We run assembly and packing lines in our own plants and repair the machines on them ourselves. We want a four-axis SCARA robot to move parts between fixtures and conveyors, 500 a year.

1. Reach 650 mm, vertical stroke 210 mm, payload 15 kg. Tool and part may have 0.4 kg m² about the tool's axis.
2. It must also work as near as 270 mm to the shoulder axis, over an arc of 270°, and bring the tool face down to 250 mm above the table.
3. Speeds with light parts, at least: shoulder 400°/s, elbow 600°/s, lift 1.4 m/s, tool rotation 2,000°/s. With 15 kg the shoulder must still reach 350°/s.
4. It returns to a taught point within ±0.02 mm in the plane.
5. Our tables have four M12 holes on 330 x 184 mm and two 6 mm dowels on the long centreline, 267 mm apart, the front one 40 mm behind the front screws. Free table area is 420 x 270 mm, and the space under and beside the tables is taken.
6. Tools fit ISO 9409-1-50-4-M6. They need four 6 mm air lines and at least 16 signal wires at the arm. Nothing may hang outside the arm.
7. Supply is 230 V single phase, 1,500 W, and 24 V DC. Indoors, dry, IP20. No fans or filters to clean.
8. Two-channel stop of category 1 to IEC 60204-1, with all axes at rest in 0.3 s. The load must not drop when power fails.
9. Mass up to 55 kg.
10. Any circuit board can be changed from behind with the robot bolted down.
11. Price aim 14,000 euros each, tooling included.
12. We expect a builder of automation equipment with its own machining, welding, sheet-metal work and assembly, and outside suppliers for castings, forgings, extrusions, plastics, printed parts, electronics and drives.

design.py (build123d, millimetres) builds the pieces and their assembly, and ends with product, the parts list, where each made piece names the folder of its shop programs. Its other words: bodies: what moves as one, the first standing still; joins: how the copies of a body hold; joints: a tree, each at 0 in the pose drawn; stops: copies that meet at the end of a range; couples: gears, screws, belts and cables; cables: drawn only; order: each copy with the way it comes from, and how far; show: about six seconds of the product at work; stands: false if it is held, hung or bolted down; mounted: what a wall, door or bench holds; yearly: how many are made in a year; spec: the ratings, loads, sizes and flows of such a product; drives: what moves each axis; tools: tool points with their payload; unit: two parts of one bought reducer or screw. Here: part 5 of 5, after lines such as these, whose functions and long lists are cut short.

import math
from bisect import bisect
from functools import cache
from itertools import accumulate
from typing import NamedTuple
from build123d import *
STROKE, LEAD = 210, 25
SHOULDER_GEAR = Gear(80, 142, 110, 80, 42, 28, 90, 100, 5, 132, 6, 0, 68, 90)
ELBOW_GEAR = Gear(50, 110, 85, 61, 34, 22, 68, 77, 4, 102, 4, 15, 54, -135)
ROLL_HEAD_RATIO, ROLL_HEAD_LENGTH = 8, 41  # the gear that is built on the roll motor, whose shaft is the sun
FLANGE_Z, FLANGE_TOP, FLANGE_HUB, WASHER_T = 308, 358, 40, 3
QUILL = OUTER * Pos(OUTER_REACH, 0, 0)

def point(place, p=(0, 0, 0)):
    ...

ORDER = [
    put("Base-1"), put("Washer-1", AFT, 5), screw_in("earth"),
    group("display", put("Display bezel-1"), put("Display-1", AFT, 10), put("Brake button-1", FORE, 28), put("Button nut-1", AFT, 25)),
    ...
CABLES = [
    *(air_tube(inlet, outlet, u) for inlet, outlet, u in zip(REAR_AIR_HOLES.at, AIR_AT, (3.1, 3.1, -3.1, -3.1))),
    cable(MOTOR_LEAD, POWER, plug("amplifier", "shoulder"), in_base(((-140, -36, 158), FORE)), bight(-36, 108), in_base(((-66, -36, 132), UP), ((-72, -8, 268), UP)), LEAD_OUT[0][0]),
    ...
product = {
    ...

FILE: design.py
    "couples": [
        {"follows": "shoulder rotor", "drive": "shoulder", "ratio": -SHOULDER_GEAR.ratio, "between": ["Shoulder wave generator-1", "Shoulder flexspline-1"], "unit": True},
        {"follows": "elbow rotor", "drive": "elbow", "ratio": ELBOW_GEAR.ratio, "between": ["Elbow wave generator-1", "Elbow flexspline-1"], "unit": True},
        # the screw nut also turns once with each turn of the roll, driven by the lift motor
        {"follows": "screw nut", "drive": "lift", "ratio": -360 / LEAD, "between": ["Screw nut-1", "Quill-1"], "unit": True},
        {"follows": "lift rotor", "drive": "screw nut", "between": ["Lift motor pulley-1", "Lift nut pulley-1"], "belt": "Lift belt-1"},
        {"follows": "roll carrier", "drive": "roll", "between": ["Roll motor pulley-1", "Roll nut pulley-1"], "belt": "Roll belt-1"},
        {"follows": "roll rotor", "drive": "roll carrier", "ratio": ROLL_HEAD_RATIO, "between": ["Sun shaft-1", "Planet carrier-1"], "unit": True}],
    # The speeds hold for light loads. With 15 kg the controller keeps the shoulder under 400 deg/s and 30 rad/s2, each of which asks 113 N m at most of the elbow. With the largest tool it keeps the roll under 1000 deg/s.
    "drives": [
        {"joint": "shoulder", "by": ["Stator-1", "Rotor-1"], "rated": 140, "peak": 395, "speed": 450, "brake": False},
        {"joint": "elbow", "by": ["Stator-2", "Rotor-2"], "rated": 51, "peak": 127, "speed": 720, "brake": False},
        {"joint": "lift", "by": ["Servo case-1", "Servo rotor-1"], "rated": 350, "peak": 590, "speed": 1580, "brake": True, "with": "roll"},
        {"joint": "roll", "by": ["Planetary case-1", "Sun shaft-1"], "rated": 12, "peak": 30, "speed": 2400, "brake": True}],
    "tools": [{"on": "Tool flange-1", "at": point(QUILL, (0, 0, FLANGE_Z)), "payload_kg": 15}],
    "cables": CABLES,
    "order": ORDER,
    "show": [
        {"move": {"shoulder": 45, "elbow": 70, "lift": 100}, "seconds": 1.1}, {"move": {"lift": -90}, "seconds": 0.6}, {"move": {"lift": 100}, "seconds": 0.6},
        {"move": {"shoulder": -50, "elbow": -75, "roll": 180}, "seconds": 1.5}, {"move": {"lift": -90}, "seconds": 0.6}, {"move": {"lift": 100}, "seconds": 0.6},
        {"move": {"shoulder": 0, "elbow": 0, "lift": 0, "roll": 0}, "seconds": 1.1}],
    "stands": False,
    "mounted": ["Base-1"],
    "spec": {"grams": 50000, "volts": 230, "watts": 1500, "ip": 20, "mates": [["Tool flange-1", "PCD 50"]]}}
